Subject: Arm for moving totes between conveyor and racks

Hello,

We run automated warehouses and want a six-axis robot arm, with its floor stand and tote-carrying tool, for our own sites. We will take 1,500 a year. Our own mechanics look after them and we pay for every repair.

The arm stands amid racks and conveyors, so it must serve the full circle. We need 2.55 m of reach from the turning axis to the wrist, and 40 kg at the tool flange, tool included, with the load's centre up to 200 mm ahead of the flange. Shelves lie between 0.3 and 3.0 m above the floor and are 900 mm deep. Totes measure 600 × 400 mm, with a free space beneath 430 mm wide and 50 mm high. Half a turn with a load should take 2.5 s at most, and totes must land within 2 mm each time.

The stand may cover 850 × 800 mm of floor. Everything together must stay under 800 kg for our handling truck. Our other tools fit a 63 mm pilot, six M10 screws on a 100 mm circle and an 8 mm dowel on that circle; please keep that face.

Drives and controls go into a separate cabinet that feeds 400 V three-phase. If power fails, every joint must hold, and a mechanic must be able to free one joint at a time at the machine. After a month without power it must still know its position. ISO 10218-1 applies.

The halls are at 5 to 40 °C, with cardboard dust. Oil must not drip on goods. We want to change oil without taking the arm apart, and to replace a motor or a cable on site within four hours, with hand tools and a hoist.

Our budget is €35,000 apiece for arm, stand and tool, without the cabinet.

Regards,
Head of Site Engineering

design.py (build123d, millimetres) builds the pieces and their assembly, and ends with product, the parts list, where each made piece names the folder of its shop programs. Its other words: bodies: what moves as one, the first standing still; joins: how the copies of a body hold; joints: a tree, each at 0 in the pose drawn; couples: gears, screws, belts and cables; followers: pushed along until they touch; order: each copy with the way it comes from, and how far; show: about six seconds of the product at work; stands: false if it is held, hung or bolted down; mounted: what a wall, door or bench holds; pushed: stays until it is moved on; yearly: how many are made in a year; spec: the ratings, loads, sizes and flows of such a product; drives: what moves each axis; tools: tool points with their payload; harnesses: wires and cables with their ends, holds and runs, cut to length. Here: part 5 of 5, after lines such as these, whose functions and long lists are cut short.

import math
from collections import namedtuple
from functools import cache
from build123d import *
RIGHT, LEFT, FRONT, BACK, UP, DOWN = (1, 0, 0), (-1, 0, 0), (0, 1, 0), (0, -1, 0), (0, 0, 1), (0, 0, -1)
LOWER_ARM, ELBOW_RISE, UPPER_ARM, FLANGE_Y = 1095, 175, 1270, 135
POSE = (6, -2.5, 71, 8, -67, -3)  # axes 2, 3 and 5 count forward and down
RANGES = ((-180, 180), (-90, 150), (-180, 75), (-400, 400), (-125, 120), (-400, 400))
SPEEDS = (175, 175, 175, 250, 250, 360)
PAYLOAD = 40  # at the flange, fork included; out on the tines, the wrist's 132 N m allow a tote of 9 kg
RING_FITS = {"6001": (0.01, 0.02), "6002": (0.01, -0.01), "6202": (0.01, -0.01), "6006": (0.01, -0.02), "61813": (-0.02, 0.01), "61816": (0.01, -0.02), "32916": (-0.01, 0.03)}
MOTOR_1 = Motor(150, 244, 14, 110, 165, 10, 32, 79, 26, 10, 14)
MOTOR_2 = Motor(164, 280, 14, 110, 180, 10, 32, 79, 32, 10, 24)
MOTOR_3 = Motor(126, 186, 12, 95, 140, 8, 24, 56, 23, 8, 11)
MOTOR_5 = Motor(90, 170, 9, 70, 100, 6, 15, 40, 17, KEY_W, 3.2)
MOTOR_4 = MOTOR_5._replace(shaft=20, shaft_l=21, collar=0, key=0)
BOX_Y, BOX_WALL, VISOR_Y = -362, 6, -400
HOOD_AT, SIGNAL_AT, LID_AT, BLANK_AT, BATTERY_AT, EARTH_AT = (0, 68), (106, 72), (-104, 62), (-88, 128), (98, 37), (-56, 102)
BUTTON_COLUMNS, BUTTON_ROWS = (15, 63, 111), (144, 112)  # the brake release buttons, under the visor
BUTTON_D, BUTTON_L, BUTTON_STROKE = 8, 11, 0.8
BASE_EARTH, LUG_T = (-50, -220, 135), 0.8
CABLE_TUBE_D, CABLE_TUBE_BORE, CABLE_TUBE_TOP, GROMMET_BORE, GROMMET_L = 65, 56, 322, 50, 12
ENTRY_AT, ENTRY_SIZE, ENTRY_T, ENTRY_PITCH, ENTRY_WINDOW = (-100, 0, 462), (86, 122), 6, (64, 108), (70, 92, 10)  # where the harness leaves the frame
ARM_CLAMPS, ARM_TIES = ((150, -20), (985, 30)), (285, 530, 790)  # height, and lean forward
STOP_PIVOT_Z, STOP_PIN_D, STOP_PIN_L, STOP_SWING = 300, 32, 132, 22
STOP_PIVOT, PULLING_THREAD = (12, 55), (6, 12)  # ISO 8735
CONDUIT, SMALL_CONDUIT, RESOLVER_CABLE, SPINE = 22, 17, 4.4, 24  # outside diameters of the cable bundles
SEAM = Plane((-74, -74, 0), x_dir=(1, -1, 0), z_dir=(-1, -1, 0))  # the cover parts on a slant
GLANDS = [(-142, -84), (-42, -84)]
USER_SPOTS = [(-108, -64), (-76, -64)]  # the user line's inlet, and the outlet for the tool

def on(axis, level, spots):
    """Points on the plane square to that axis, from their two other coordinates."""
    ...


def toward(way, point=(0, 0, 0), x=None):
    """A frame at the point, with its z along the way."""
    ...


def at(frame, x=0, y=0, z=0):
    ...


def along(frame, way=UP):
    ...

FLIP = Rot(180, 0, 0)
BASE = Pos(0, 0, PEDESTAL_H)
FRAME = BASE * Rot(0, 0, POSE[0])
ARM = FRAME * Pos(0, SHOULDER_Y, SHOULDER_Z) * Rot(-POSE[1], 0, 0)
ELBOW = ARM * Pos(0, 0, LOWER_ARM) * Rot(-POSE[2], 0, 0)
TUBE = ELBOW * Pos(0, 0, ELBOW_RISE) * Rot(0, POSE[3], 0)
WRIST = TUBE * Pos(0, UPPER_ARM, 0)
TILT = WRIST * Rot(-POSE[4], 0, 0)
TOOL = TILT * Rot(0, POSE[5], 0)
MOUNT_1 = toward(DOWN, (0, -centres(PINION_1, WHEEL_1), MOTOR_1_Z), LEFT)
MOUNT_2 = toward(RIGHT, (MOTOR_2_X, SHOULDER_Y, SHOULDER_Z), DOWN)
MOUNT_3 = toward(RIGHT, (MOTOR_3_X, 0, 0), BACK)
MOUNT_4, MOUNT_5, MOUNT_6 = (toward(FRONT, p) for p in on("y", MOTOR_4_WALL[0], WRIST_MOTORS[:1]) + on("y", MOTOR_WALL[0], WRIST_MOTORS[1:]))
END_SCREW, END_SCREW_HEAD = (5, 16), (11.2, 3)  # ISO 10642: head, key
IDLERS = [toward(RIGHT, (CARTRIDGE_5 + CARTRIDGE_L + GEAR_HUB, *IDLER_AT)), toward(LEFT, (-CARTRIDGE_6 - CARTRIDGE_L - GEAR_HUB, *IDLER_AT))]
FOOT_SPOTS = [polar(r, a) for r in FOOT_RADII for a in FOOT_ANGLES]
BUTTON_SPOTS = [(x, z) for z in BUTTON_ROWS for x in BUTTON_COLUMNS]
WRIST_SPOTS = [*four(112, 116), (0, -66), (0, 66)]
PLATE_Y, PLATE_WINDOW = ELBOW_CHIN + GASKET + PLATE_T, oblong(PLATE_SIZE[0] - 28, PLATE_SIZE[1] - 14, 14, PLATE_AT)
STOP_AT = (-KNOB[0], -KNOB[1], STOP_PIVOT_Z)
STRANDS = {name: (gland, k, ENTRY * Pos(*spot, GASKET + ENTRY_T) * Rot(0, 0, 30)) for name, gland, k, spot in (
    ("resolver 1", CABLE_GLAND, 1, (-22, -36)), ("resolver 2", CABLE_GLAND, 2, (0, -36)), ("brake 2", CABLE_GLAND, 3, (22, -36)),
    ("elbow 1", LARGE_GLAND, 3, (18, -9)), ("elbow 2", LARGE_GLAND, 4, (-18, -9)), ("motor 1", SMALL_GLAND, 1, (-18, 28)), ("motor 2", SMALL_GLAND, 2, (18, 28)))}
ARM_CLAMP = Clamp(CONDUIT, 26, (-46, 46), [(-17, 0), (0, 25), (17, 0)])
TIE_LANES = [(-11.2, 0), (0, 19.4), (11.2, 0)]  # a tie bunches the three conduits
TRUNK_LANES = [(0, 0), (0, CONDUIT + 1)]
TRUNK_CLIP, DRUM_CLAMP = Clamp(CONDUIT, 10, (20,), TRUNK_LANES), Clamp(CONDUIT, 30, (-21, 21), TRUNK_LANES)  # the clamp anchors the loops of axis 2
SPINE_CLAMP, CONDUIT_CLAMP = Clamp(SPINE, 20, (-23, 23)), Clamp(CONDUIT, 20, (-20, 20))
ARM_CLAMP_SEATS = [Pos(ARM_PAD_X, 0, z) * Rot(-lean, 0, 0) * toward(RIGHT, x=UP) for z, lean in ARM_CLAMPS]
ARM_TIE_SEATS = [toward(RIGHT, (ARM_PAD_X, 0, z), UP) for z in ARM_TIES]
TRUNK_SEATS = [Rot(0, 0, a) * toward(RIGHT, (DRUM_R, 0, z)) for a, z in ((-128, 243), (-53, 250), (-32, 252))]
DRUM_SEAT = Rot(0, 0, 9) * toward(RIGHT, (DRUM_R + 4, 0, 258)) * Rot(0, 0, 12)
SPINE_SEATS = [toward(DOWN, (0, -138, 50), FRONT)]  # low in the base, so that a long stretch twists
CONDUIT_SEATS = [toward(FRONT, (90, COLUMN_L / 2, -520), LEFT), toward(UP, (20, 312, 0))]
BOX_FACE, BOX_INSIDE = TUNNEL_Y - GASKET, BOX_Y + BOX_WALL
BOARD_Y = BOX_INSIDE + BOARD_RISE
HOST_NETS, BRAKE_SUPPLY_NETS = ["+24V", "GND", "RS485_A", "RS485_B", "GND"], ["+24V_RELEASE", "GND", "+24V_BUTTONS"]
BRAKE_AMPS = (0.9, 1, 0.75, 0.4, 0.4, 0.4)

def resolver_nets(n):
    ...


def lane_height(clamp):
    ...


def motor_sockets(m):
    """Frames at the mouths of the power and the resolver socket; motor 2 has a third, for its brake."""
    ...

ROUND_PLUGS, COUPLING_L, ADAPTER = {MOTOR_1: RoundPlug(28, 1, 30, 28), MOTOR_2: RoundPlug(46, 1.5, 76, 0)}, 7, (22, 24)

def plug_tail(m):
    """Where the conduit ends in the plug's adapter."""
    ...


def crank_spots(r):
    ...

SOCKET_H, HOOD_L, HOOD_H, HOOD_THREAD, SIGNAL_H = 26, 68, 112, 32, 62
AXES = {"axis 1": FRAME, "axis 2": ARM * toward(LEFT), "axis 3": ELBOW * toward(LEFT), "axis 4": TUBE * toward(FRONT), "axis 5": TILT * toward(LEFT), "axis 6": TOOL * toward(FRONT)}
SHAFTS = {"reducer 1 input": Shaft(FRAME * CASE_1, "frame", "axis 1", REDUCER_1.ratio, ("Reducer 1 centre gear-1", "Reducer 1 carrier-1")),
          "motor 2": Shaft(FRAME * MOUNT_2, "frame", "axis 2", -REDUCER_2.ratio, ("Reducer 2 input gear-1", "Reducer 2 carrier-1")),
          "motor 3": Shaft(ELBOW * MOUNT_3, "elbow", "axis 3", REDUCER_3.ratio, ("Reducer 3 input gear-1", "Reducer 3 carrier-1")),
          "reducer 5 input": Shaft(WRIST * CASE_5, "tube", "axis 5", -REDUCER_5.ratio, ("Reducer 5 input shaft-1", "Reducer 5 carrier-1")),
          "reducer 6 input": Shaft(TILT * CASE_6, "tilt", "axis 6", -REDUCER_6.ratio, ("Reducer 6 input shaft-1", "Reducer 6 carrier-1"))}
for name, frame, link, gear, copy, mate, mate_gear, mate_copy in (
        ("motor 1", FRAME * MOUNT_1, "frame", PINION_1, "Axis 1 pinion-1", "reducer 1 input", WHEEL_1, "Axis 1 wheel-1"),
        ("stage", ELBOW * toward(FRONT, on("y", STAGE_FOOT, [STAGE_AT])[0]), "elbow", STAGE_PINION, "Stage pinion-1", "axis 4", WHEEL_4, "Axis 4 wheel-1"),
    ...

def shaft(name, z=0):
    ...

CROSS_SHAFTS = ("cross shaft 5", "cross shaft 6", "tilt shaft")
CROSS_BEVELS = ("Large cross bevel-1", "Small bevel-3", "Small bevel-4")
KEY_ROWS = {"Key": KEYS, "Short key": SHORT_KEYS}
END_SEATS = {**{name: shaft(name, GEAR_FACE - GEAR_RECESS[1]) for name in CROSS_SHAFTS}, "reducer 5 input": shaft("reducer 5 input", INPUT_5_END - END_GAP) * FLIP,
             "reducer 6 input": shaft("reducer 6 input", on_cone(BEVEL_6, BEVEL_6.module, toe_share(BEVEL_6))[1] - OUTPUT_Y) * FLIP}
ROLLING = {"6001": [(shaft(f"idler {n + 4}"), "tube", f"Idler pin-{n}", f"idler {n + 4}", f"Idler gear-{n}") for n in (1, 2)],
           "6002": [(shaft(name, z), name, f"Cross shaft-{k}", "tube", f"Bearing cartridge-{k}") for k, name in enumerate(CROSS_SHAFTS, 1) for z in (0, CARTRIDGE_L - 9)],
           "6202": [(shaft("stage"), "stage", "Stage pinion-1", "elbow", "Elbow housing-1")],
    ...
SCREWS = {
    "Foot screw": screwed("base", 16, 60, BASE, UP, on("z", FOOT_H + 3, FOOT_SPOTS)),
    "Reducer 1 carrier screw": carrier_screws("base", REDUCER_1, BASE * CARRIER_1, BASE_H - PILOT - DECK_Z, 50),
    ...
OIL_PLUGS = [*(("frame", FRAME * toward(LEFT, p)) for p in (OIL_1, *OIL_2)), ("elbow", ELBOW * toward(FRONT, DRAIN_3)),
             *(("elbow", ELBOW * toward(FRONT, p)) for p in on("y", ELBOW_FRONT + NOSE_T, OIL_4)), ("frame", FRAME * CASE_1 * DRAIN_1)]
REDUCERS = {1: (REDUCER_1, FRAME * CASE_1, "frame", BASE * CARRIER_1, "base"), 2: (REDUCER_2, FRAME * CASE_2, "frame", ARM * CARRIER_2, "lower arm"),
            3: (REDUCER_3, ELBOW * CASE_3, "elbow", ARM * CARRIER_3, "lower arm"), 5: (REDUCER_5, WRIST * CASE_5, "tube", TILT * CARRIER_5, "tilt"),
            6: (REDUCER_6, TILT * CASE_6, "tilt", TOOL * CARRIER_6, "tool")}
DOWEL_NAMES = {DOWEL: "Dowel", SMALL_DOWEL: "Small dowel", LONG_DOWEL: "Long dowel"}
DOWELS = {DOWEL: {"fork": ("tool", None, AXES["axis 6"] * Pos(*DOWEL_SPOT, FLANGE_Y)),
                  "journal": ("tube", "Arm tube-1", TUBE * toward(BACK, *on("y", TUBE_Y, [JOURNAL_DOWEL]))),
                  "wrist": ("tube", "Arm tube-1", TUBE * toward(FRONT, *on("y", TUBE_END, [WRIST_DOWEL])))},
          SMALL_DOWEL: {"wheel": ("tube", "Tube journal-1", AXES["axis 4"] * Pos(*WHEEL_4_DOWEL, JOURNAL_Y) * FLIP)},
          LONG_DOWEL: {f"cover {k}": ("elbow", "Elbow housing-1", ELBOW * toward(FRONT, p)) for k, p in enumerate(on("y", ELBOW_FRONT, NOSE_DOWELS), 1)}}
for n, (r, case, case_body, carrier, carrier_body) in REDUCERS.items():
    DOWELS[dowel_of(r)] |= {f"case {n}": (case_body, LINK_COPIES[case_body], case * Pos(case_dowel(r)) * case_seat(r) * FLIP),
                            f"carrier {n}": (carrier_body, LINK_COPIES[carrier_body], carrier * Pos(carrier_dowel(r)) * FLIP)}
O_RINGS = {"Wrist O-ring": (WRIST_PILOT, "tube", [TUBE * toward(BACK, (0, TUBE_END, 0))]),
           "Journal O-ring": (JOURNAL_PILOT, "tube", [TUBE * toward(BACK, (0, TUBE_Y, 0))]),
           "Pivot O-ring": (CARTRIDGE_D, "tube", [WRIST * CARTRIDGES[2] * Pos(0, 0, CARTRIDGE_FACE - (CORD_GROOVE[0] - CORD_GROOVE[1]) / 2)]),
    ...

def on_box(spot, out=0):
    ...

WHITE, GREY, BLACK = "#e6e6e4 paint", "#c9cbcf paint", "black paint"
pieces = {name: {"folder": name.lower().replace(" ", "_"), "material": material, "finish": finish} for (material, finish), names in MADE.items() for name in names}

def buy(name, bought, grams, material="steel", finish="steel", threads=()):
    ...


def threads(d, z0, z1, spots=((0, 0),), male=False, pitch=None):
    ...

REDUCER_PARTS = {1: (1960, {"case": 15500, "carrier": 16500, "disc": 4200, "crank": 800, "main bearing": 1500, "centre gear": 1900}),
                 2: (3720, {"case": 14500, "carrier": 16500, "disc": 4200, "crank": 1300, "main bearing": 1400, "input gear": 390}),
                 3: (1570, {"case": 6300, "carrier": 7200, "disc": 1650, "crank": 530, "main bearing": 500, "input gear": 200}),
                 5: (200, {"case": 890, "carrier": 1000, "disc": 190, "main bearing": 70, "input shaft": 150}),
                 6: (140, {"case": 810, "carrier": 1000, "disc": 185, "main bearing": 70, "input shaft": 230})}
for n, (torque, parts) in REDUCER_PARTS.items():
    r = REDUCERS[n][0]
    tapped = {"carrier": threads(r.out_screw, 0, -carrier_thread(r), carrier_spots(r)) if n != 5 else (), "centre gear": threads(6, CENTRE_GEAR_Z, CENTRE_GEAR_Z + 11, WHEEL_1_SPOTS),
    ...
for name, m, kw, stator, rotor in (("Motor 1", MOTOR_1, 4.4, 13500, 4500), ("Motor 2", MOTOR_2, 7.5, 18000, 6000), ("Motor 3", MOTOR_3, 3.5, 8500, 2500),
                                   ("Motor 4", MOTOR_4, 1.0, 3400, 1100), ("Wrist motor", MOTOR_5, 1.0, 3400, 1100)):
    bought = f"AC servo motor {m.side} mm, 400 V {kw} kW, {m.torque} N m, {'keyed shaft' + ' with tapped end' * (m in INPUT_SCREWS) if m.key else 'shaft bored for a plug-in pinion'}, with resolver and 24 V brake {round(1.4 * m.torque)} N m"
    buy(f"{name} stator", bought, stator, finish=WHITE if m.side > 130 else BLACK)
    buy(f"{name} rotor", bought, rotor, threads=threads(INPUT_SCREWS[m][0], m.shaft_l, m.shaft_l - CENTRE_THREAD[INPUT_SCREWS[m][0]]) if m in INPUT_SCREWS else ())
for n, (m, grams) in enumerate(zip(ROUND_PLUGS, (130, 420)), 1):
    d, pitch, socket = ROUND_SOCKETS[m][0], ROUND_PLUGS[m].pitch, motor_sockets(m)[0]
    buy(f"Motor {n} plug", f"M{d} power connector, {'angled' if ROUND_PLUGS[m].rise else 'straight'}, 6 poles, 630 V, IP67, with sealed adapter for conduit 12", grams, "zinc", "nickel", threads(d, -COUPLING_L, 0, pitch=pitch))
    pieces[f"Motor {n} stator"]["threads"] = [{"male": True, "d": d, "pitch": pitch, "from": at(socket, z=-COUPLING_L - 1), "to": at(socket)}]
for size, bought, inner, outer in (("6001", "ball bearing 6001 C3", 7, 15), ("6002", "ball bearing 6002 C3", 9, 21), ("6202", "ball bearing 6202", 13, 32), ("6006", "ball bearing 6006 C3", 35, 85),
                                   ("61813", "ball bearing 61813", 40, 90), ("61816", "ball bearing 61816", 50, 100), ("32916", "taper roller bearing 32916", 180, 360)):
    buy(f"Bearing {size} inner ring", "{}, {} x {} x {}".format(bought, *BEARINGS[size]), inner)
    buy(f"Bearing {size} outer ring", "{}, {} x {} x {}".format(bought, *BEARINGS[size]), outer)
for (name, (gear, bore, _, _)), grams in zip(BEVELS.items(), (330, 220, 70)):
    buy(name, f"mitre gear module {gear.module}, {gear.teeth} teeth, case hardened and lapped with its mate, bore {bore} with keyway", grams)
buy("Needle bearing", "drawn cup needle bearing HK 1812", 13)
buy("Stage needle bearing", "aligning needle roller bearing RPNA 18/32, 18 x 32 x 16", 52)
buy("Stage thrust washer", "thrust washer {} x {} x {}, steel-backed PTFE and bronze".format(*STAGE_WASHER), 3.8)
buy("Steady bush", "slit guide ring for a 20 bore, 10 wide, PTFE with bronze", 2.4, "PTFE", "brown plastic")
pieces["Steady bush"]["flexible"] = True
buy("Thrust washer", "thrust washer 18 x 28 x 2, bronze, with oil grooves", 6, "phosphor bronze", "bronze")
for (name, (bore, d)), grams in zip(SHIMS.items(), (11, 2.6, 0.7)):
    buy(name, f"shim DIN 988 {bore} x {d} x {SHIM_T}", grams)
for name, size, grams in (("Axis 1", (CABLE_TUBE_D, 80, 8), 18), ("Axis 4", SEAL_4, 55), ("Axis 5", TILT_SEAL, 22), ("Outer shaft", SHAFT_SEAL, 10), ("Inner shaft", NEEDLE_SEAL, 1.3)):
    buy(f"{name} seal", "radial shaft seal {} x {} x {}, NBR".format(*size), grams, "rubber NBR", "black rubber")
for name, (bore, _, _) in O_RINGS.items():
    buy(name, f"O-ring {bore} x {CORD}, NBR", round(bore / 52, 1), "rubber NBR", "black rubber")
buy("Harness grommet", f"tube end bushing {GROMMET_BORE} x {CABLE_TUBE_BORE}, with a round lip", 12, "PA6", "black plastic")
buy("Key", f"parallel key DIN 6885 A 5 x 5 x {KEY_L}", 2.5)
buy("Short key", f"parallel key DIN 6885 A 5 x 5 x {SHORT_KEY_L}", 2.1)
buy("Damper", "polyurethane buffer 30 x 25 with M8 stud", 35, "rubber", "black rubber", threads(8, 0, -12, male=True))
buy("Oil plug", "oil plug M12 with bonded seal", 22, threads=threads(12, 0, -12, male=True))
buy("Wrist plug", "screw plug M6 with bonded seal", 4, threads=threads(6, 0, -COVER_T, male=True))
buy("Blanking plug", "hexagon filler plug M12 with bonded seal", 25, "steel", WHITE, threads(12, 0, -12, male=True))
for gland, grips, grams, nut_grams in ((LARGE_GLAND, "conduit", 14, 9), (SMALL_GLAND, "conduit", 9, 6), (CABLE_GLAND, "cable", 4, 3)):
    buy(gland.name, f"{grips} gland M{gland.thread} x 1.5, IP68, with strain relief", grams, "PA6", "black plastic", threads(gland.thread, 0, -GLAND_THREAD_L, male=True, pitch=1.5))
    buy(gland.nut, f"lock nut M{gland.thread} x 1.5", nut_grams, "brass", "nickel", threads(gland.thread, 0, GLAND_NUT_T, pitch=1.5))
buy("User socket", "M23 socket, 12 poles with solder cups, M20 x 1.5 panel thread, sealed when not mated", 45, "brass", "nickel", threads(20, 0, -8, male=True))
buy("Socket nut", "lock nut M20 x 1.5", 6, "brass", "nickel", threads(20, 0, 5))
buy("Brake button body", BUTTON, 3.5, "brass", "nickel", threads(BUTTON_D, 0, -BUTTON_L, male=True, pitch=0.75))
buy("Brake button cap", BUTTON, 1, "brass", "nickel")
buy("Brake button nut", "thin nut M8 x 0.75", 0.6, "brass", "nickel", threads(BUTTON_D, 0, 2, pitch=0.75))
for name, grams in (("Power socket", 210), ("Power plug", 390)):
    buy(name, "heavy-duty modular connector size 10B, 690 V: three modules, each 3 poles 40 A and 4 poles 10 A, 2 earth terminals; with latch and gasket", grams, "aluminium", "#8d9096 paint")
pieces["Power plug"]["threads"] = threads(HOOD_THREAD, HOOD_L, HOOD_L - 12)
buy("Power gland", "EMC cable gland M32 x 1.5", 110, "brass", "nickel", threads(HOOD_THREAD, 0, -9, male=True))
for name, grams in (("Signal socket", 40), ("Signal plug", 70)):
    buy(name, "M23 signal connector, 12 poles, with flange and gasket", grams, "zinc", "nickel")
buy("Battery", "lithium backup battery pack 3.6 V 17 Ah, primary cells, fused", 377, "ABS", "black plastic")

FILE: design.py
for name, bought, grams in (("Arm clamp", "cable clamp 3 x 22", 35), ("Cable tie", "push-mount cable tie 6 x 250", 4), ("Harness clip", "conduit clip 2 x 22", 10),
                            ("Drum clamp", "conduit clamp 2 x 22, ribbed to lock in the corrugations", 30), ("Harness clamp", f"cable saddle clamp {SPINE}", 15), ("Conduit clamp", "cable saddle clamp 22", 13)):
    buy(name, bought, grams, "PA6", "white plastic" if name in ("Arm clamp", "Cable tie", "Harness clip", "Drum clamp") else "black plastic")
buy("Stop pivot", "hardened dowel pin with pulling thread and air flat, ISO 8735, {} x {}".format(*STOP_PIVOT), 46, "bearing steel 100Cr6",
    threads=threads(PULLING_THREAD[0], STOP_PIVOT[1], STOP_PIVOT[1] - PULLING_THREAD[1]))
pieces |= {"Foot washer": {"bought": "ISO7089 M16"}, "End screw": {"bought": "ISO10642 M{}x{}".format(*END_SCREW)}} | {name: {"bought": "ISO2338 {}x{}".format(*size)} for size, name in DOWEL_NAMES.items()}
PAINTED_OVER = ("Reducer 1 case", "Reducer 2", "Reducer 3", "Motor 1", "Motor 2", "Wrist", "Gear cover", "Elbow cover", "Guard")
pieces |= {name: {"bought": f"ISO4762 M{s.d}x{s.long}", **({"finish": WHITE} if name.startswith(PAINTED_OVER) else {})} for name, s in SCREWS.items()}
pieces["Foot screw"]["finish"] = "blackened steel"
for name in ("Box", "Panel", "Lid", "Arm clamp", "Drum clamp", "Clip"):
    pieces[f"{name} screw"]["finish"] = "zinc"


# ================================================================ what moves as one, and what holds it together
def each(name, count):
    return [f"{name}-{k + 1}" for k in range(count)]


def one(*names):
    return [f"{name}-1" for name in names]


def case_of(n):
    return [f"Reducer {n} case-1", *each(f"Reducer {n} main bearing", 2)]


def carrier_of(n):
    return [f"Reducer {n} carrier-1", *each(f"Reducer {n} disc", 2), *each(f"Reducer {n} crank", len(crank_spots(REDUCERS[n][0])))]


ENTRY_GLANDS, ENTRY_NUTS = [f"{gland.name}-{k}" for gland, k, _ in STRANDS.values()], [f"{gland.nut}-{k}" for gland, k, _ in STRANDS.values()]
bodies = {"base": one("Floor plate", "Base"),
          "frame": [*one("Frame", "Axis 1 seal", "Stop pivot", "Motor 1 stator", "Motor 2 stator"), *case_of(1), *case_of(2), *each("Harness clip", len(TRUNK_SEATS)),
                    *one("Entry gasket", "Entry plate", "Drum clamp", "Motor 1 plug", "Motor 2 plug"), *ENTRY_GLANDS, *ENTRY_NUTS],
          "stop pin": one("Stop pin"),
          **{f"button {n}": [f"Brake button cap-{n}"] for n in range(1, 7)},
          "lower arm": ["Lower arm-1", *carrier_of(2), *carrier_of(3), *each("Damper", 4), *each("Arm clamp", len(ARM_CLAMPS)), *each("Cable tie", len(ARM_TIES))],
          "elbow": [*one("Elbow housing", "Elbow gasket", "Elbow cover", "Blanking plug", "Cable plate", "Cable plate gasket", "Gear cover", "Axis 4 seal", "Motor 3 stator", "Motor 4 stator"),
                    *one("Stage needle bearing", "Stage thrust washer"), *case_of(3),
                    *(copy for name in ("Conduit gland", "Gland nut", "User socket", "Socket nut", "Wrist motor stator") for copy in each(name, 2))],
          "tube": [*one("Arm tube", "Tube journal", "Axis 4 wheel", "Bearing shim", "Bearing retainer", "Wrist body", "Wrist cover", "Wrist plate"), *case_of(5), *each("Bearing cartridge", 3),
                   *each("Cartridge shim", 3), *each("Idler pin", 2), *each("Wrist gasket", 2), *each("Wrist plug", 2), *each("Outer shaft seal", 2)],
          "tilt": [*one("Tilt housing", "Axis 5 seal"), *carrier_of(5), *case_of(6)],
          "tool": [*one("Tool flange", "Fork plate", "Back tube", "Cross bar", "Fork hoop"), *carrier_of(6), *each("Fork web", 2), *each("Tine", 2), *each("Tine cap", 2)],
          "reducer 1 input": one("Reducer 1 centre gear", "Axis 1 wheel"),
          "motor 1": one("Motor 1 rotor", "Axis 1 pinion"),
          "motor 2": one("Motor 2 rotor", "Reducer 2 input gear"),
          "motor 3": one("Motor 3 rotor", "Reducer 3 input gear"),
          "motor 4": one("Motor 4 rotor", "Axis 4 pinion"),
          "stage": one("Stage pinion", "Stage wheel"),
          "motor 5": one("Wrist motor rotor", "Wrist motor pinion"),
          "outer shaft": [*one("Outer shaft", "Outer shaft wheel", "Large bevel"), *each("Needle bearing", 2), *each("Inner shaft seal", 2)],
          "cross shaft 5": one("Cross shaft", "Large cross bevel", "Wrist gear"),
          "idler 5": one("Idler gear"),
          "reducer 5 input": ["Reducer 5 input shaft-1", "Wrist gear-4"],
          "motor 6": ["Wrist motor rotor-2", "Wrist motor pinion-2"],
          "inner shaft": one("Inner shaft", "Inner shaft wheel", "Small bevel"),
          "cross shaft 6": ["Cross shaft-2", "Small bevel-3", "Wrist gear-2"],
          "idler 6": ["Idler gear-2"],
          "tilt shaft": ["Cross shaft-3", "Small bevel-4", "Wrist gear-3"],
          "reducer 6 input": ["Reducer 6 input shaft-1", "Small bevel-2"]}
COLUMN = [*each("Column side", 2), *one("Column back", "Column front")]
SCREWED_HUBS = [*one("Axis 1 wheel", "Reducer 2 input gear", "Reducer 3 input gear"), *each("Wrist gear", 4), "Small bevel-2"]
# The cable ties' studs are ribbed, and catch in their holes
joins = [*([wall, end, "weld"] for wall in COLUMN for end in one("Floor plate", "Top plate")), *([a, b, "weld"] for a in COLUMN[:2] for b in COLUMN[2:]),
         *([web, other, "weld"] for web in each("Fork web", 2) for other in one("Fork plate", "Back tube")),
         *([tine, other, "weld"] for tine in each("Tine", 2) for other in one("Back tube", "Cross bar")), ["Fork hoop-1", "Back tube-1", "weld"],
         *([*pair, "weld"] for pair in zip(each("Tine cap", 2), each("Tine", 2))),
         *([hub, bodies[name][0], "press"] for name in SHAFTS for hub in bodies[name][1:] if hub not in SCREWED_HUBS),
         *([*one(*pair), "press"] for pair in (("Cable tube", "Base"), ("Axis 1 seal", "Frame"), ("Stop pivot", "Frame"), ("Axis 4 seal", "Gear cover"), ("Axis 5 seal", "Tilt housing"),
                                               ("Outer shaft seal", "Tube journal"), ("Pivot O-ring", "Wrist body"), ("Stage needle bearing", "Gear cover"))),
         ["Outer shaft seal-2", "Arm tube-1", "press"],
         *([pin, seat, "press"] for name, count, seat in (("Harness grommet", 2, "Cable tube-1"), ("Idler pin", 2, "Wrist body-1"), ("Cable tie", len(ARM_TIES), "Lower arm-1")) for pin in each(name, count))]
bodies["outer shaft"] += one("Shaft spacer", "Large bevel shim")  # these lie captive
bodies["inner shaft"] += ["Steady bush-1", *each("Thrust washer", 2)]
bodies["reducer 6 input"] += one("Small bevel shim")
for size, rows in DOWELS.items():
    for copy, (body, seat, _) in zip(each(DOWEL_NAMES[size], len(rows)), rows.values()):
        bodies[body].append(copy)
        joins += [[copy, seat, "press"]] if seat else []
for name, (_, body, places) in O_RINGS.items():
    bodies[body] += each(name, len(places))
for name, s in SCREWS.items():
    bodies[s.body] += each(name, len(s.places))
for copy, (body, _) in zip(each("Oil plug", len(OIL_PLUGS)), OIL_PLUGS):
    bodies[body].append(copy)
for name, rows in KEY_ROWS.items():
    for copy, (body, seat, *_) in zip(each(name, len(rows)), rows):
        bodies[body].append(copy)
        joins.append([copy, seat, "press"])
for k, body in enumerate(END_SEATS, 1):
    bodies[body] += [f"End washer-{k}", f"End screw-{k}", *([f"Bearing spacer-{k}"] if body in CROSS_SHAFTS else [])]
for size, rows in ROLLING.items():
    for k, row in enumerate(rows, 1):
        for (side, body, seat), fit in zip((("inner", *row[1:3]), ("outer", *row[3:])), RING_FITS[size]):
            bodies[body].append(f"Bearing {size} {side} ring-{k}")
            if fit > 0:
                joins.append([f"Bearing {size} {side} ring-{k}", seat, "press"])


# ================================================================ joints and drives
def hinge(name, link, moves, frame, **more):
    return {"name": name, "type": "hinge", "on": link, "moves": moves, "at": at(frame), "axis": along(frame), **more}


LINKS = ("base", "frame", "lower arm", "elbow", "tube", "tilt", "tool")
joints = [*(hinge(name, *LINKS[k:k + 2], frame, range=[end - POSE[k] for end in RANGES[k]]) for k, (name, frame) in enumerate(AXES.items())),
          *(hinge(name, s.link, name, s.frame) for name, s in SHAFTS.items()),
          *(hinge(f"button {n}", "base", f"button {n}", on_box(spot) * FLIP, range=[0, BUTTON_STROKE], holds_by="hand") | {"type": "slide"} for n, spot in enumerate(BUTTON_SPOTS, 1)),
          hinge("stop pin", "frame", "stop pin", FRAME * toward(FRONT, STOP_AT), range=[-STOP_SWING, STOP_SWING], holds_by="load")]  # it hangs by its weight until the knob pushes it
couples = [{"follows": name, "drive": s.follows, "ratio": s.ratio, "between": s.between, **({"unit": True} if "carrier" in s.between[1] else {})} for name, s in SHAFTS.items()]
# Motors 5 and 6 turn along with axis 4, and motor 6 with axis 5 too; a couple and a "with" name one driver only
# Rated is the motor's torque x ratio (146, 162, 153, 59.4, 73.8, 52.8) x 0.76 to 0.9; peak is 2.5 times that at most.
drives = [{"joint": f"axis {k + 1}", "by": [motor.format("stator"), motor.format("rotor")], "rated": rated, "peak": peak, "speed": SPEEDS[k], "brake": True, **({"with": f"axis {k}"} if k > 3 else {})}
          for k, (motor, rated, peak) in enumerate((("Motor 1 {}-1", 1610, 2960), ("Motor 2 {}-1", 3300, 8200), ("Motor 3 {}-1", 1400, 3400),
                                                    ("Motor 4 {}-1", 170, 400), ("Wrist motor {}-1", 180, 400), ("Wrist motor {}-2", 130, 280)))]


# ================================================================ order of assembly
def put(copies, frame, way, travel):
    return {"put": [copies] if isinstance(copies, str) else copies, "from": along(frame, way), "travel": travel}


def fasten(*names):
    return [{"put": each(f"{name} screw", len(s.places)), "from": s.way, "travel": s.long + 5} for name in names for s in [SCREWS[f"{name} screw"]]]


def fasten_round(name, *path):
    """Screws that stand round a link go in one by one."""
    step = fasten(name)[0]
    return [{"put": [copy], "path": path} if path else step | {"put": [copy]} for copy in step["put"]]


def unit(name, first, *steps):
    return {"group": name, "steps": [{"put": [first] if isinstance(first, str) else first}, *steps]}


def bearing(size, k):
    return [f"Bearing {size} {side} ring-{k}" for side in ("inner", "outer")]


def key(k, name="Key"):
    return put(f"{name}-{k}", shaft(KEY_ROWS[name][k - 1][0]), RIGHT, 8)


def end_screws(*numbers):
    return [put(f"End {name}-{k}", list(END_SEATS.values())[k - 1], UP, 25) for k in numbers for name in ("washer", "screw")]


def dowel(joint):
    size, rows = next(item for item in DOWELS.items() if joint in item[1])
    return put(f"{DOWEL_NAMES[size]}-{list(rows).index(joint) + 1}", rows[joint][2], UP, 20)


def o_ring(name, k=1):
    return put(f"{name} O-ring-{k}", O_RINGS[f"{name} O-ring"][2][k - 1], UP, 110)


def reducer(n):
    """As it comes; the input gears of reducers 2 and 3 go in on their motors."""
    return [*case_of(n), *carrier_of(n), *([] if n in (2, 3) else one(f"Reducer {n} {list(REDUCER_PARTS[n][1])[-1]}"))]


def motor(name, k=1):
    return [f"{name} stator-{k}", f"{name} rotor-{k}"]


def cartridge(k):
    frame = shaft(CROSS_SHAFTS[k - 1])
    return unit(f"cartridge {k}", f"Cross shaft-{k}", key(5 + k), put(CROSS_BEVELS[k - 1], frame, DOWN, 25), put(bearing("6002", 2 * k - 1), frame, UP, 70),
                put(f"Bearing spacer-{k}", frame, UP, 70), put(f"Bearing cartridge-{k}", frame, UP, 70), put(bearing("6002", 2 * k), frame, UP, 40), key(k, "Short key"),
                put(f"Cartridge shim-{k}", frame, DOWN, 70))


def moves(frame, *steps):
    return [along(frame, step) for step in steps]


order = [
    unit("reducer 1", reducer(1), put("Axis 1 wheel-1", BASE, UP, 40), *fasten("Axis 1 wheel"), put(bearing("61816", 1), BASE, UP, 20),
         o_ring("Large reducer"), o_ring("Carrier 1")),
    unit("cable tube", "Cable tube-1", put("Harness grommet-1", BASE, UP, 20), put("Harness grommet-2", BASE, DOWN, 20)),
    unit("foot", "Base-1", put("@cable tube", BASE, UP, 40), dowel("carrier 1"), put("Cable guard-1", BASE, UP, 30), *fasten("Guard", "Base earth")),
    unit("motor 1", motor("Motor 1"), o_ring("Large motor"), put("Axis 1 pinion-1", BASE, DOWN, 70)),
    unit("reducer 2", reducer(2), o_ring("Large reducer", 2)), unit("motor 2", motor("Motor 2"), o_ring("Large motor", 2), put("Reducer 2 input gear-1", FRAME, RIGHT, 60), *fasten("Input gear 2")),
    unit("turret", "Frame-1", dowel("case 1"), dowel("case 2"), put("Axis 1 seal-1", BASE, DOWN, 130), put("@reducer 1", BASE, DOWN, 130), *fasten("Reducer 1 case"),
         put("Stop pin-1", BASE, DOWN, 80), put("Stop pivot-1", FRAME, FRONT, 65), put("@foot", BASE, DOWN, 260), *fasten("Reducer 1 carrier"),
         put(each("Oil plug", 3), FRAME, LEFT, 20), put(f"Oil plug-{len(OIL_PLUGS)}", OIL_PLUGS[-1][1], UP, 20),
         put("@motor 1", BASE, UP, 120), *fasten("Motor 1"), put("@reducer 2", FRAME, RIGHT, 80), *fasten("Reducer 2 case"), put("@motor 2", FRAME, LEFT, 120), *fasten("Motor 2")),
    unit("lower arm", "Lower arm-1", dowel("carrier 2"), dowel("carrier 3"), put(["Damper-1", "Damper-2"], ARM, FRONT, 20), put(["Damper-3", "Damper-4"], ARM, BACK, 20)),

    unit("gear cover", "Gear cover-1", put(bearing("32916", 1), ELBOW, BACK, 40), put(bearing("32916", 2), ELBOW, FRONT, 50), put("Stage thrust washer-1", ELBOW, BACK, 30),
         put("Stage needle bearing-1", ELBOW, BACK, 30), put("Axis 4 seal-1", ELBOW, FRONT, 30), put(["Oil plug-5", "Oil plug-6"], ELBOW, FRONT, 20)),
    unit("inner shaft", "Inner shaft-1", put("Steady bush-1", TUBE, BACK, 510)),
    unit("outer shaft", "Outer shaft-1", put("@inner shaft", TUBE, BACK, 1000), *(put(f"{name}-{k}", TUBE, way, 60) for name in ("Inner shaft seal", "Needle bearing") for k, way in ((1, BACK), (2, FRONT)))),

    unit("nose", "Arm tube-1", dowel("journal"), dowel("wrist"), o_ring("Journal"), put("Tube journal-1", TUBE, BACK, 30), *fasten("Journal"), dowel("wheel"), put("@gear cover", TUBE, BACK, 130),
         put("@outer shaft", TUBE, BACK, 1000), *(put(copies, TUBE, way, 130) for k, way in ((1, BACK), (2, FRONT)) for copies in (f"Outer shaft seal-{k}", bearing("6006", k))),
         put("Large bevel shim-1", TUBE, FRONT, 70), {"put": ["Key-3"], "path": moves(shaft("outer shaft"), (6, 0, 0), (0, 0, 70))},
         put("Bearing retainer-1", TUBE, FRONT, 70), *fasten_round("Retainer", along(TUBE, (0, 70, 0))),
         put("Bearing shim-1", TUBE, BACK, 120), put("Axis 4 wheel-1", TUBE, BACK, 120), *fasten_round("Axis 4 wheel")),
    unit("stage", "Stage pinion-1", key(1), put("Stage wheel-1", TUBE, BACK, 40), put(bearing("6202", 1), TUBE, BACK, 20)),
    unit("wrist drive", "@nose", put("@stage", TUBE, BACK, 110), put("Shaft spacer-1", TUBE, BACK, 110), key(2), put("Outer shaft wheel-1", TUBE, BACK, 60),
         put("Thrust washer-2", TUBE, FRONT, 40), key(5), put("Large bevel-1", TUBE, FRONT, 70),
         put("Thrust washer-1", TUBE, BACK, 40), key(4), put("Inner shaft wheel-1", TUBE, BACK, 40), put("Small bevel-1", TUBE, FRONT, 30)),
    unit("reducer 3", reducer(3), o_ring("Reducer 3")), unit("motor 3", motor("Motor 3"), o_ring("Motor 3"), put("Reducer 3 input gear-1", ELBOW, RIGHT, 50), *fasten("Input gear 3")),
    unit("motor 4", motor("Motor 4"), o_ring("Small motor"), put("Axis 4 pinion-1", ELBOW, FRONT, 40)),
    *(unit(f"motor {k + 4}", motor("Wrist motor", k), o_ring("Small motor", k + 1), put(f"Wrist motor pinion-{k}", ELBOW, FRONT, 50)) for k in (1, 2)),
    unit("cable plate", "Cable plate-1", *(put(each(name, 2), ELBOW, way, 20) for name, way in (("User socket", FRONT), ("Socket nut", BACK), ("Conduit gland", FRONT), ("Gland nut", BACK)))),
    unit("upper arm", "Elbow housing-1", dowel("cover 1"), dowel("cover 2"), dowel("case 3"), put("@wrist drive", ELBOW, FRONT, 130), *fasten_round("Gear cover"),
         put("@reducer 3", ELBOW, RIGHT, 80), *fasten("Reducer 3 case"), put("Blanking plug-1", ELBOW, RIGHT, 20), put("Oil plug-4", ELBOW, FRONT, 20),
         *(step for n in (5, 6, 4) for step in ({"put": [f"@motor {n}"], "path": moves(ELBOW, (0, -90, 0), (-260, -260, 0))}, *fasten_round(f"Motor {n}", *moves(ELBOW, (0, -195, 0), (-250, -250, 0))))),
         {"put": ["@motor 3"], "path": moves(ELBOW, (-300, 0, 0))}, *fasten("Motor 3"),
         put("Cable plate gasket-1", ELBOW, FRONT, 40), put("@cable plate", ELBOW, FRONT, 40), *fasten("Cable plate")),

    *(cartridge(k) for k in (1, 2, 3)),
    unit("reducer 5", reducer(5), o_ring("Reducer 5"), o_ring("Carrier 5")),
    unit("reducer 6", reducer(6), o_ring("Reducer 6"), put("Small bevel shim-1", TILT, BACK, 30), key(9), put("Small bevel-2", TILT, BACK, 30), *end_screws(5)),
    unit("tool flange", "Tool flange-1", dowel("carrier 6")),
    unit("tilt", "Tilt housing-1", dowel("carrier 5"), dowel("case 6"), put(bearing("61813", 1), TILT, LEFT, 30), put("Axis 5 seal-1", TILT, LEFT, 20), put("@reducer 6", TILT, FRONT, 110),
         *fasten("Reducer 6 case"), put("@tool flange", TOOL, FRONT, 20), *fasten("Reducer 6 carrier"), dowel("fork")),
    unit("wrist", "Wrist body-1", dowel("case 5"), o_ring("Pivot"), put("@tilt", WRIST, FRONT, 180),
         put("@cartridge 1", WRIST, RIGHT, 100), put("@cartridge 2", WRIST, LEFT, 100), put("@cartridge 3", WRIST, LEFT, 100),
         put("@reducer 5", WRIST, RIGHT, 90), *fasten("Right cartridge", "Left cartridge", "Reducer 5 case", "Reducer 5 carrier"), key(4, "Short key"),
         put(["Wrist gear-1", "Wrist gear-4"], WRIST, RIGHT, 30), put(["Wrist gear-2", "Wrist gear-3"], WRIST, LEFT, 30), *end_screws(1, 2, 3, 4),
         *(step for k, way in ((1, RIGHT), (2, LEFT)) for step in (unit(f"idler {k}", f"Idler gear-{k}", put(bearing("6001", k), WRIST * IDLERS[k - 1], DOWN, 15)), put(f"@idler {k}", WRIST, way, 30),
                                                                   put(f"Idler pin-{k}", WRIST, way, 40), put(f"Wrist gasket-{k}", WRIST, way, 10))),
         put("Wrist cover-1", WRIST, RIGHT, 20), put("Wrist plate-1", WRIST, LEFT, 20), *fasten("Wrist cover", "Wrist plate"), put(each("Wrist plug", 2), WRIST, LEFT, 20)),

    unit("connector box", "Connector box-1", *(put([f"Brake button body-{n}", f"Brake button cap-{n}"], BASE, BACK, 50) for n in range(1, 7)),
         put(each("Brake button nut", 6), BASE, FRONT, 100), put(one("Lid gasket", "Blanking gasket"), BASE, BACK, 30),
         put(one("Power socket", "Signal socket", "Blanking plate", "Port lid"), BASE, BACK, 30), *fasten("Panel", "Lid", "Earth"),
         put(one("Measurement board", "Brake release board", "Battery"), BASE, FRONT, 100), *fasten("Board", "Brake board")),
    unit("entry plate", "Entry plate-1", put(ENTRY_GLANDS, FRAME, LEFT, 20), put(ENTRY_NUTS, FRAME, RIGHT, 20)),
    unit("robot", "@turret", put("@lower arm", ARM, RIGHT, 100), *fasten("Reducer 2 carrier"), put("@upper arm", ELBOW, LEFT, 100), *fasten("Reducer 3 carrier"),
         put("Wrist O-ring-1", TUBE, FRONT, 60), put("@wrist", TUBE, FRONT, 80), *fasten_round("Wrist", along(TUBE, (0, -200, 0))),
         put("Harness clamp-1", BASE, DOWN, 80), put("Entry gasket-1", FRAME, LEFT, 30), put("@entry plate", FRAME, LEFT, 30), *fasten("Base clamp", "Entry"),
         *(put(f"{name}-{k}", FRAME * seat, UP, 20) for k, seat in enumerate(TRUNK_SEATS, 1) for name in ("Harness clip", "Clip screw")),
         put("Drum clamp-1", FRAME * DRUM_SEAT, UP, 20), *fasten("Drum clamp"), put("Motor 1 plug-1", FRAME, LEFT, 20), put("Motor 2 plug-1", FRAME, BACK, 20),
         put("Elbow gasket-1", ELBOW * SEAM.location, UP, 250), put("Elbow cover-1", ELBOW * SEAM.location, UP, 250), *fasten("Elbow cover"),
         put("Box gasket-1", BASE, BACK, 20), put("@connector box", BASE, BACK, 80), *fasten("Box")),

    {"put": ["Floor plate-1"]}, put(COLUMN[2:], BASE, UP, 50), put(COLUMN[0], BASE, RIGHT, 50), put(COLUMN[1], BASE, LEFT, 50), put("Top plate-1", BASE, UP, 50),
    put(each("Guide sleeve", 2), BASE, UP, 30), put("@robot", BASE, UP, 100),
    *({"put": [f"{name}-{k}"], "path": [(0, 0, 142), (math.copysign(200, x), 0, 0)]} for k, (x, _) in enumerate(FOOT_SPOTS, 1) for name in ("Foot washer", "Foot screw")),
    put("Conduit clamp-1", BASE, FRONT, 30), put("Conduit clamp-2", BASE, UP, 30), *fasten("Column clamp", "Plate clamp"),
    put(each("Arm clamp", len(ARM_CLAMPS)) + each("Cable tie", len(ARM_TIES)), ARM, RIGHT, 30), *fasten("Arm clamp"),
    unit("hood", "Power plug-1", put("Power gland-1", BASE, BACK, 20)), put("@hood", BASE, BACK, 40), put("Signal plug-1", BASE, BACK, 40),

    unit("fork", "Back tube-1", put("Fork web-1", TOOL, LEFT, 180), put("Fork web-2", TOOL, RIGHT, 180), put("Fork plate-1", TOOL, BACK, 20), put("Fork hoop-1", TOOL, UP, 20),
         put("Tine-1", TOOL, LEFT, 20), put("Cross bar-1", TOOL, RIGHT, 20), put("Tine-2", TOOL, RIGHT, 20), put(each("Tine cap", 2), TOOL, BACK, 20)),
    put("@fork", TOOL, FRONT, 40), *fasten_round("Fork")]


# ================================================================ wiring
# The controller stands in a cabinet of its own, with the six drives, the fuses and the stop circuit that cuts them.
#   400 V, three phases for each motor: drive - power cable - power socket - manipulator harness - motor
#   24 V 4 A lift all brakes, through the stop circuit's two contactors: power socket - brake release board J1; J2 - manipulator harness - brake in each motor
#     (a 30 V suppressor across each coil takes its current down in about 0.03 s when the line opens)
#   24 V 1 A lift one brake by hand, through the cabinet's service key switch: J1 - fuse - J3 - button leads - that axis's button in the panel
#     (with either line dead, cut or shorted to 0 V, the brakes stay on)
#   24 V 0.3 A and RS-485: signal cable - signal socket - measurement board J7; J1 to J6 - screened cables - resolver in each motor
#   earth: power socket - a screw of its own in the box and in the base, and by a splice to each motor's case
#   3.6 V for the turn counters and their pulses of excitation: battery - measurement board J8
#   24 V 1 A for the user's signals: user line - inlet under the elbow - user link - outlet beside it
# Outside the castings the phases run in conduit, unbroken from gland to gland or to the plug's conduit adapter. All that lies with them is 600 V wire or sheathed.
# Wire, rated amps, plug, and its pins for U, V, W, earth and the brake, motor by motor. The peaks are 16.5, 37, 17 and 5 A; the plugs bear 28, 70, 20 and 9 A.
ROUND_PINS = (1, 2, 6, 3, 4, 5)  # the leading earth contact is the third
MOTOR_LEADS = (("2.5 mm2", 9, "M23 6", ROUND_PINS), ("4 mm2", 15, "M40 6", ROUND_PINS[:4]), ("1.5 mm2", 7, "Mega-Fit 2x2", (1, 2, 3, 4)), *[("0.75 mm2", 2, "Mini-Fit 2x3", (1, 3, 4, 6, 2, 5))] * 3)
RESOLVER_PLUGS = ("M12 8", "M12 8", "Micro-Fit 2x5", *["Micro-Fit 2x4"] * 3)  # motor 3's takes its brake too
MODULE_POLES = 7  # each module of the power socket: a large motor, a wrist motor, and one of the brakes' lines
CORES = ("white", "brown", "green", "yellow", "grey", "pink", "blue", "red")
DUCT_Y = 660


def held(copy, link, clamp, seat, aside=0, above=0):
    return {"by": copy, "at": at(link * seat, 0, aside, lane_height(clamp) + above), "along": along(link * seat, RIGHT)}


def breakout(link, point, way):
    return {"at": at(link, *point), "along": along(link, way)}


def plug(copy, by, frame, **more):
    return {"on": copy, "by": by, "at": at(frame), "out": along(frame), "row": along(frame, RIGHT), **more}


def open_end(x, d):
    """Where a floor cable goes into the duct to the cabinet."""
    return {"by": "open", "at": (x, DUCT_Y, d / 2), "out": BACK, "pitch": 0}


def via(link, *spots):
    return [at(link, *spot) for spot in spots]


def braided(*run):
    return {"via": run, "cover": "braid"}


def sheathed(*run, bore=16):
    return {"via": run, "cover": f"conduit {bore}"}


def through_axis_1(name, long):
    """A strand lies loose from the base's clamp to its gland. Over its 437 of height alone, a resolver cable twists 412 degrees a metre at most, and bears 456."""
    _, y, z = at(STRANDS[name][2])
    u, v = (z - ENTRY_AT[2]) / 2, y / 2  # its lane in the tube
    return ["base", long, *via(BASE, (u, -95, 33 - v), (u, 0.7 * v - 32, 50 - 0.7 * v), (u, v, 110)), *via(FRAME, (u, v, 210), (u, v, CABLE_TUBE_TOP), (-45, y, z - 35)), f"entry {name}"]


def drum_holds(k):
    """The clips and the clamp of one conduit round the drum."""
    lane = TRUNK_LANES[2 - k]
    clips = {f"clip {k}{letter}": held(f"Harness clip-{n}", FRAME, TRUNK_CLIP, seat, *lane) for n, (letter, seat) in enumerate(zip("abc", TRUNK_SEATS), 1)}
    return clips | {f"drum {k}": held("Drum clamp-1", FRAME, DRUM_CLAMP, DRUM_SEAT, *lane)}


def round_the_drum(k, *lengths):
    a, b, c, d = drum_holds(k)
    out = TRUNK_LANES[2 - k][1]
    return [f"entry elbow {k}", lengths[0], *via(FRAME, (-200 - out / 2, out - 35, 410), (-200 - out, out / 2 - 80, 300)), a, lengths[1], *via(FRAME, (0, -186 - out, 234)), b, lengths[2], c, lengths[3], d]


def arm_holds(lane):
    """The clamps and ties of one lane up the lower arm."""
    seats = zip(["Arm clamp-1", *each("Cable tie", len(ARM_TIES)), "Arm clamp-2"], [ARM_CLAMP_SEATS[0], *ARM_TIE_SEATS, ARM_CLAMP_SEATS[1]])
    return {f"arm {lane}{k}": held(copy, ARM, ARM_CLAMP, seat, *(TIE_LANES if "tie" in copy else ARM_CLAMP.lanes)[lane]) for k, (copy, seat) in zip("abcde", seats)}


def up_the_arm(lane, gland_x, loop):
    """From the lower clamp to the upper one, and in a loop round the arm's front to the elbow's chin."""
    a, b, c, d, e = arm_holds(lane)
    wide = ARM_CLAMP.lanes[lane][0]
    return [a, 139 + round(wide / 3), b, 246, c, 261, d, 202 + wide / 2, e, loop,
            *via(ARM, (238, 110, 1040 + wide), (235, 235 + wide, 985), (160, 205 + wide, 880), (gland_x + 90, 90, 835 - wide), (gland_x, 0, 865))]


ends = {"power": plug("Connector box-1", "heavy-duty 23", on_box(HOOD_AT, -10) * FLIP, drawn="Power socket-1", amps=40),
        "earth": {"on": "Earth screw-1", "by": "ring M4", "at": at(on_box(EARTH_AT, -BOX_WALL - 8)), "out": DOWN, "row": FRONT},
        "base earth": {"on": "Base earth screw-1", "by": "ring M5", "at": at(BASE, *BASE_EARTH), "out": DOWN, "row": BACK},
        "earths": {"by": "splice", **breakout(BASE, (-36, -305, 45), FRONT)},
        "brake supply": {"board": "Brake release board-1", "ref": "J1"}, "brakes": {"board": "Brake release board-1", "ref": "J2"}}
wires = [["PE", *pair, "4 mm2 flex green-yellow"] for pair in (("power.22", "earth.1"), ("power.23", "earths.1"), ("earths.1", "base earth.1"))]
wires += [[net, f"power.{MODULE_POLES * k}", f"brake supply.{k}", f"1 mm2 flex 600 V {colour}", amps] for k, (net, colour, amps) in enumerate(zip(BRAKE_SUPPLY_NETS, ("red", "blue", "white"), (4, 4, 1)), 1)]
cables = []
for n, (stator, m, mount) in enumerate((("Motor 1 stator-1", MOTOR_1, FRAME * MOUNT_1), ("Motor 2 stator-1", MOTOR_2, FRAME * MOUNT_2), ("Motor 3 stator-1", MOTOR_3, ELBOW * MOUNT_3),
                                        ("Motor 4 stator-1", MOTOR_4, ELBOW * MOUNT_4), ("Wrist motor stator-1", MOTOR_5, ELBOW * MOUNT_5), ("Wrist motor stator-2", MOTOR_5, ELBOW * MOUNT_6)), 1):
    size, amps, housing_kind, pins = MOTOR_LEADS[n - 1]
    for name, by, socket in zip(("motor", "resolver", "brake"), (housing_kind, RESOLVER_PLUGS[n - 1], "M12 4"), motor_sockets(m)):
        ends[f"{name} {n}"] = plug(stator, by, mount * socket, keyed="numbered sleeves, and leads that reach one motor only", fitted_in_place=m in ROUND_PLUGS)
    if m in ROUND_PLUGS:  # the round housings go on after their leads have passed the glands
        ends[f"motor {n}"] |= plug(stator, housing_kind, mount * motor_sockets(m)[0] * plug_tail(m), drawn=f"Motor {n} plug-1")
    ends[f"J{n}"] = {"board": "Measurement board-1", "ref": f"J{n}", "keyed": "numbered sleeves"}
    first = MODULE_POLES * ((n - 1) % 3) + (1 if n <= 3 else 4)
    poles = [*(f"motor {n}.{pin}" for pin in pins), "resolver 3.9", "resolver 3.10"]
    wires += [[f"{phase}{n}", f"power.{first + k}", poles[k], f"{size} flex 600 V {colour}", amps] for k, (phase, colour) in enumerate(zip("UVW", ("brown", "black", "grey")))]
    wires.append(["PE", "earths.1", poles[3], f"{size} flex 600 V green-yellow"])
    leads = ((f"BRAKE{n}", n, "red"), ("GND", n + 6, "blue"))
    if f"brake {n}" in ends:
        cables.append({"kind": "2x0.25 robot cable 600 V", "d": RESOLVER_CABLE, "from": "brakes", "to": f"brake {n}",
                       "cores": [[net, str(pin), pole, colour, BRAKE_AMPS[n - 1]] for (net, pin, colour), pole in zip(leads, "13")]})
    else:
        wires += [[net, f"brakes.{pin}", pole, f"0.5 mm2 flex PTFE 600 V {colour}", BRAKE_AMPS[n - 1]] for (net, pin, colour), pole in zip(leads, poles[4:])]
    cables.append({"kind": "7x0.08 screened robot cable", "d": RESOLVER_CABLE, "from": f"J{n}", "to": f"resolver {n}",
                   "cores": [[net, str(k + 1), str(k + 1), CORES[k], 0.05] for k, net in enumerate(resolver_nets(n))]})

manipulator = {
    "name": "Manipulator", "after": f"Wrist screw-{len(WRIST_SPOTS)}", "ends": ends, "wires": wires, "cables": cables,
    "holds": {"base": held("Harness clamp-1", BASE, SPINE_CLAMP, SPINE_SEATS[0]),
              **{f"entry {name}": {"by": f"{gland.name}-{k}", **breakout(FRAME * seat, (0, 0, 6), UP)} for name, (gland, k, seat) in STRANDS.items()},
              "resolvers": breakout(BASE, (25, -225, 70), (-0.4, 0.8, -0.45)), "earth branch": breakout(BASE, (-8, -240, 58), FRONT),
              **drum_holds(1), **drum_holds(2), **arm_holds(0), **arm_holds(2),
              **{f"gland {k}": {"by": f"Conduit gland-{k}", **breakout(ELBOW, (x, PLATE_Y + 6, z), FRONT)} for k, (x, z) in enumerate(GLANDS, 1)}},
    "runs": [braided("power", 160, "earth branch", 105, "base"), ["power", 130, "earth"], ["earth branch", 80, "earths"], ["earth branch", 95, "base earth"], ["power", 150, "brake supply"],
             braided("brakes", 260, *via(BASE, (-60, -235, 62)), "base"),
             *([f"J{n}", 220 - 6 * n, "resolvers"] for n in range(1, 7)), braided("resolvers", 100, "base"),
             *map(through_axis_1, STRANDS, (622, 633, 628, 615, 592, 548, 566)),
             sheathed("entry motor 1", 300, *via(FRAME, (-165, -35, 430), (-172, -95, 420), (-130, -160, 455)), "motor 1", bore=12), ["entry resolver 1", 230, *via(FRAME, (-175, -85, 525)), "resolver 1"],
             sheathed("entry motor 2", 215, *via(FRAME, (-215, 10, 405)), "motor 2", bore=12), ["entry resolver 2", 300, *via(FRAME, (-210, -35, 455), (-285, -20, 480)), "resolver 2"],
             ["entry brake 2", 290, *via(FRAME, (-215, -10, 450), (-290, -10, 460)), "brake 2"],
             *(sheathed(*round_the_drum(k, *lengths), 600 - 10 * lane, *via(FRAME, (215 + 10 * lane, 130, 310), (235, 215 - 15 * lane, 420)), *up_the_arm(lane, GLANDS[k - 1][0], 1020), f"gland {k}")
               for lane, k, lengths in ((0, 2, (370, 250, 68, 136)), (2, 1, (420, 280, 77, 153)))),
             *(braided("gland 1", long, *via(ELBOW, (-145, -40, -92), (-150, -130, -55)), f"{name} 3") for name, long in (("motor", 355), ("resolver", 335))),
             *(braided("gland 1", 605, *via(ELBOW, (-125, -50, -92), (-115, -140, 0), (-135, -125, 170)), f"{name} 4") for name in ("motor", "resolver")),
             *(braided("gland 2", z + 405, *via(ELBOW, (-45, -50, -92), (-50, -135, 0), (-45, -140, z)), f"{name} {n}") for name in ("motor", "resolver") for n, z in ((5, 180), (6, 75)))]}
signal_link = {
    "name": "Signal link", "after": "Brake board screw-4", "runs": [["socket", 72, "board"]],
    "ends": {"socket": plug("Connector box-1", "M23 12", on_box(SIGNAL_AT, -10) * FLIP, drawn="Signal socket-1"), "board": {"board": "Measurement board-1", "ref": "J7"}},
    "wires": [[net, f"socket.{k + 1}", f"board.{k + 1}", f"AWG24 {CORES[k]}", 0.3] for k, net in enumerate(HOST_NETS)]}
battery_lead = {
    "name": "Battery lead", "after": "Brake board screw-4", "runs": [["battery", 100, "board"]],
    "ends": {"battery": plug("Battery-1", "lead", BASE * toward(UP, (BATTERY_AT[0] - 14, BOX_FACE + 10, BATTERY_AT[1] + 14))), "board": {"board": "Measurement board-1", "ref": "J8"}},
    "wires": [["VBAT", "battery.1", "board.1", "AWG24 red", 0.01], ["GND", "battery.2", "board.2", "AWG24 black", 0.01]]}

button_leads = {
    "name": "Button leads", "after": "Brake button nut-6",
    "ends": {"board": {"board": "Brake release board-1", "ref": "J3", "after": "Brake board screw-4"},
             **{f"button {n}": plug(f"Brake button body-{n}", "lead", on_box(spot, -BUTTON_L) * FLIP) for n, spot in enumerate(BUTTON_SPOTS, 1)}},
    "holds": {f"column {k}": breakout(BASE, (x - 12, BOX_INSIDE + 8, sum(BUTTON_ROWS) / 2), RIGHT) for k, x in enumerate(BUTTON_COLUMNS, 1)},
    "runs": [["board", 175, *via(BASE, (-90, BOARD_Y + 30, 85), (-45, BOARD_Y - 2, 126)), "column 1", 49, "column 2", 49, "column 3"],
             *([f"column {(n - 1) % 3 + 1}", 32, f"button {n}"] for n in range(1, 7))],
    "wires": [[net, f"button {n}.{k}", f"board.{2 * n - 2 + k}", f"AWG24 {colour}", BRAKE_AMPS[n - 1]]
              for n in range(1, 7) for k, net, colour in ((1, "+24V_FUSED", "red"), (2, f"BRAKE{n}", CORES[n - 1]))]}
power_cable = {
    "name": "Power cable", "runs": [{"via": ["plug", 1910, *via(BASE, (0, -560, -10), (0, -490, -170), (50, -450, -470), (250, -300, -564), (290, 0, -564), (240, 320, -564)), "cabinet"], "cover": "grey sleeve"}],
    "ends": {"plug": plug("Power socket-1", "heavy-duty 23", on_box(HOOD_AT, SOCKET_H + HOOD_H), drawn="Power gland-1", amps=40), "cabinet": open_end(180, 28)},
    "wires": [[net, start.replace("power", "plug"), start.replace("power", "cabinet"), *rest] for net, start, _, *rest in wires if start.startswith("power")]}
signal_cable = {
    "name": "Signal cable", "runs": [["plug", 1840, *via(BASE, (SIGNAL_AT[0], -465, 5), (SIGNAL_AT[0], -410, -170), (150, -380, -520), (310, -280, -570), (320, 0, -570), (270, 320, -570)), "cabinet"]],
    "ends": {"plug": plug("Signal socket-1", "M23 12", on_box(SIGNAL_AT, 14 + SIGNAL_H), drawn="Signal plug-1"), "cabinet": open_end(205, 8)},
    "cables": [{"kind": "5x0.25 screened cable grey", "d": 6, "from": "plug", "to": "cabinet", "cores": [[net, str(k + 1), str(k + 1), CORES[k], 0.3] for k, net in enumerate(HOST_NETS)]}]}
# The hanging loop has the length for all of axis 1's travel. A light, jacketed cable keeps it from folding at the arm's clamp.
user_line = {
    "name": "User line", "after": f"Foot screw-{len(FOOT_SPOTS)}",
    "ends": {"cabinet": open_end(150, CONDUIT), "elbow": plug("User socket-1", "M23 12", ELBOW * toward(FRONT, on("y", PLATE_Y + 16, USER_SPOTS)[0]))},
    "holds": {**{name: held(f"Conduit clamp-{k + 1}", BASE, CONDUIT_CLAMP, CONDUIT_SEATS[k]) for k, name in enumerate(("column", "plate"))}, **arm_holds(1)},
    "runs": [sheathed("cabinet", 550, *via(BASE, (200, 400, -580), (180, 250, -535)), "column", 980, *via(BASE, (-120, 250, -470), (-170, 410, -200), (-130, 385, 5)), "plate"),
             sheathed("plate", 2020, *via(BASE, (140, 325, 22), (195, 385, -60), (215, 410, -280), (320, 310, -490), (420, 190, -300), (420, 170, -60), (360, 185, 160), (290, 205, 400)),
                      *up_the_arm(1, USER_SPOTS[0][0], 1100), "elbow")],
    "cables": [{"kind": "12x0.34 screened robot cable", "d": 8.5, "from": "cabinet", "to": "elbow", "cores": [[f"USER{k}", str(k), str(k), CORES[k % len(CORES)], 1] for k in range(1, 13)]}]}
user_link = {
    "name": "User link", "after": "Socket nut-2", "runs": [["inlet", 55, "outlet"]],
    "ends": {name: plug(f"User socket-{k}", "solder", ELBOW * toward(BACK, p, UP), pitch=1.4) for k, (name, p) in enumerate(zip(("inlet", "outlet"), on("y", PLATE_Y - 8, USER_SPOTS)), 1)},
    "wires": [[f"USER{k}", f"inlet.{k}", f"outlet.{k}", f"AWG24 flex {CORES[k % len(CORES)]}", 1] for k in range(1, 13)]}

SHOW = [({"axis 2": 14, "axis 3": -15, "axis 5": 1}, 0.9), ({"axis 2": -8, "axis 3": -22, "axis 5": 30}, 1), ({"axis 4": -8, "axis 6": 3}, 0.4),
        ({"axis 1": 100, "axis 2": -12, "axis 3": -48, "axis 5": 58}, 1.2), ({"axis 2": 16, "axis 3": -80, "axis 5": 62}, 0.8),
        ({"axis 1": -85, "axis 2": 0, "axis 3": -40, "axis 5": 40}, 1.6), ({"axis 4": 40, "axis 6": -40}, 0.5), (dict.fromkeys(AXES, 0), 1.1)]

product = {"name": "Six-axis industrial robot arm for warehouse tote picking, 40 kg, 2.55 m", "yearly": 1500,
           "pieces": pieces, "bodies": bodies, "joins": joins, "joints": joints, "couples": couples, "drives": drives,
           "followers": [{"joint": "stop pin", "between": one("Stop pin", "Base"), "pushed": True}],
           "tools": [{"on": "Tool flange-1", "at": at(TOOL, y=FLANGE_Y), "payload_kg": PAYLOAD}],
           "harnesses": [manipulator, signal_link, battery_lead, button_leads, power_cable, signal_cable, user_line, user_link],
           "order": order, "show": [{"move": move, "seconds": seconds} for move, seconds in SHOW],
           "stands": False, "mounted": ["Floor plate-1"],
           "spec": {"grams": 684000, "volts": 400, "mates": [["Tool flange-1", "PCD 100"]]}}
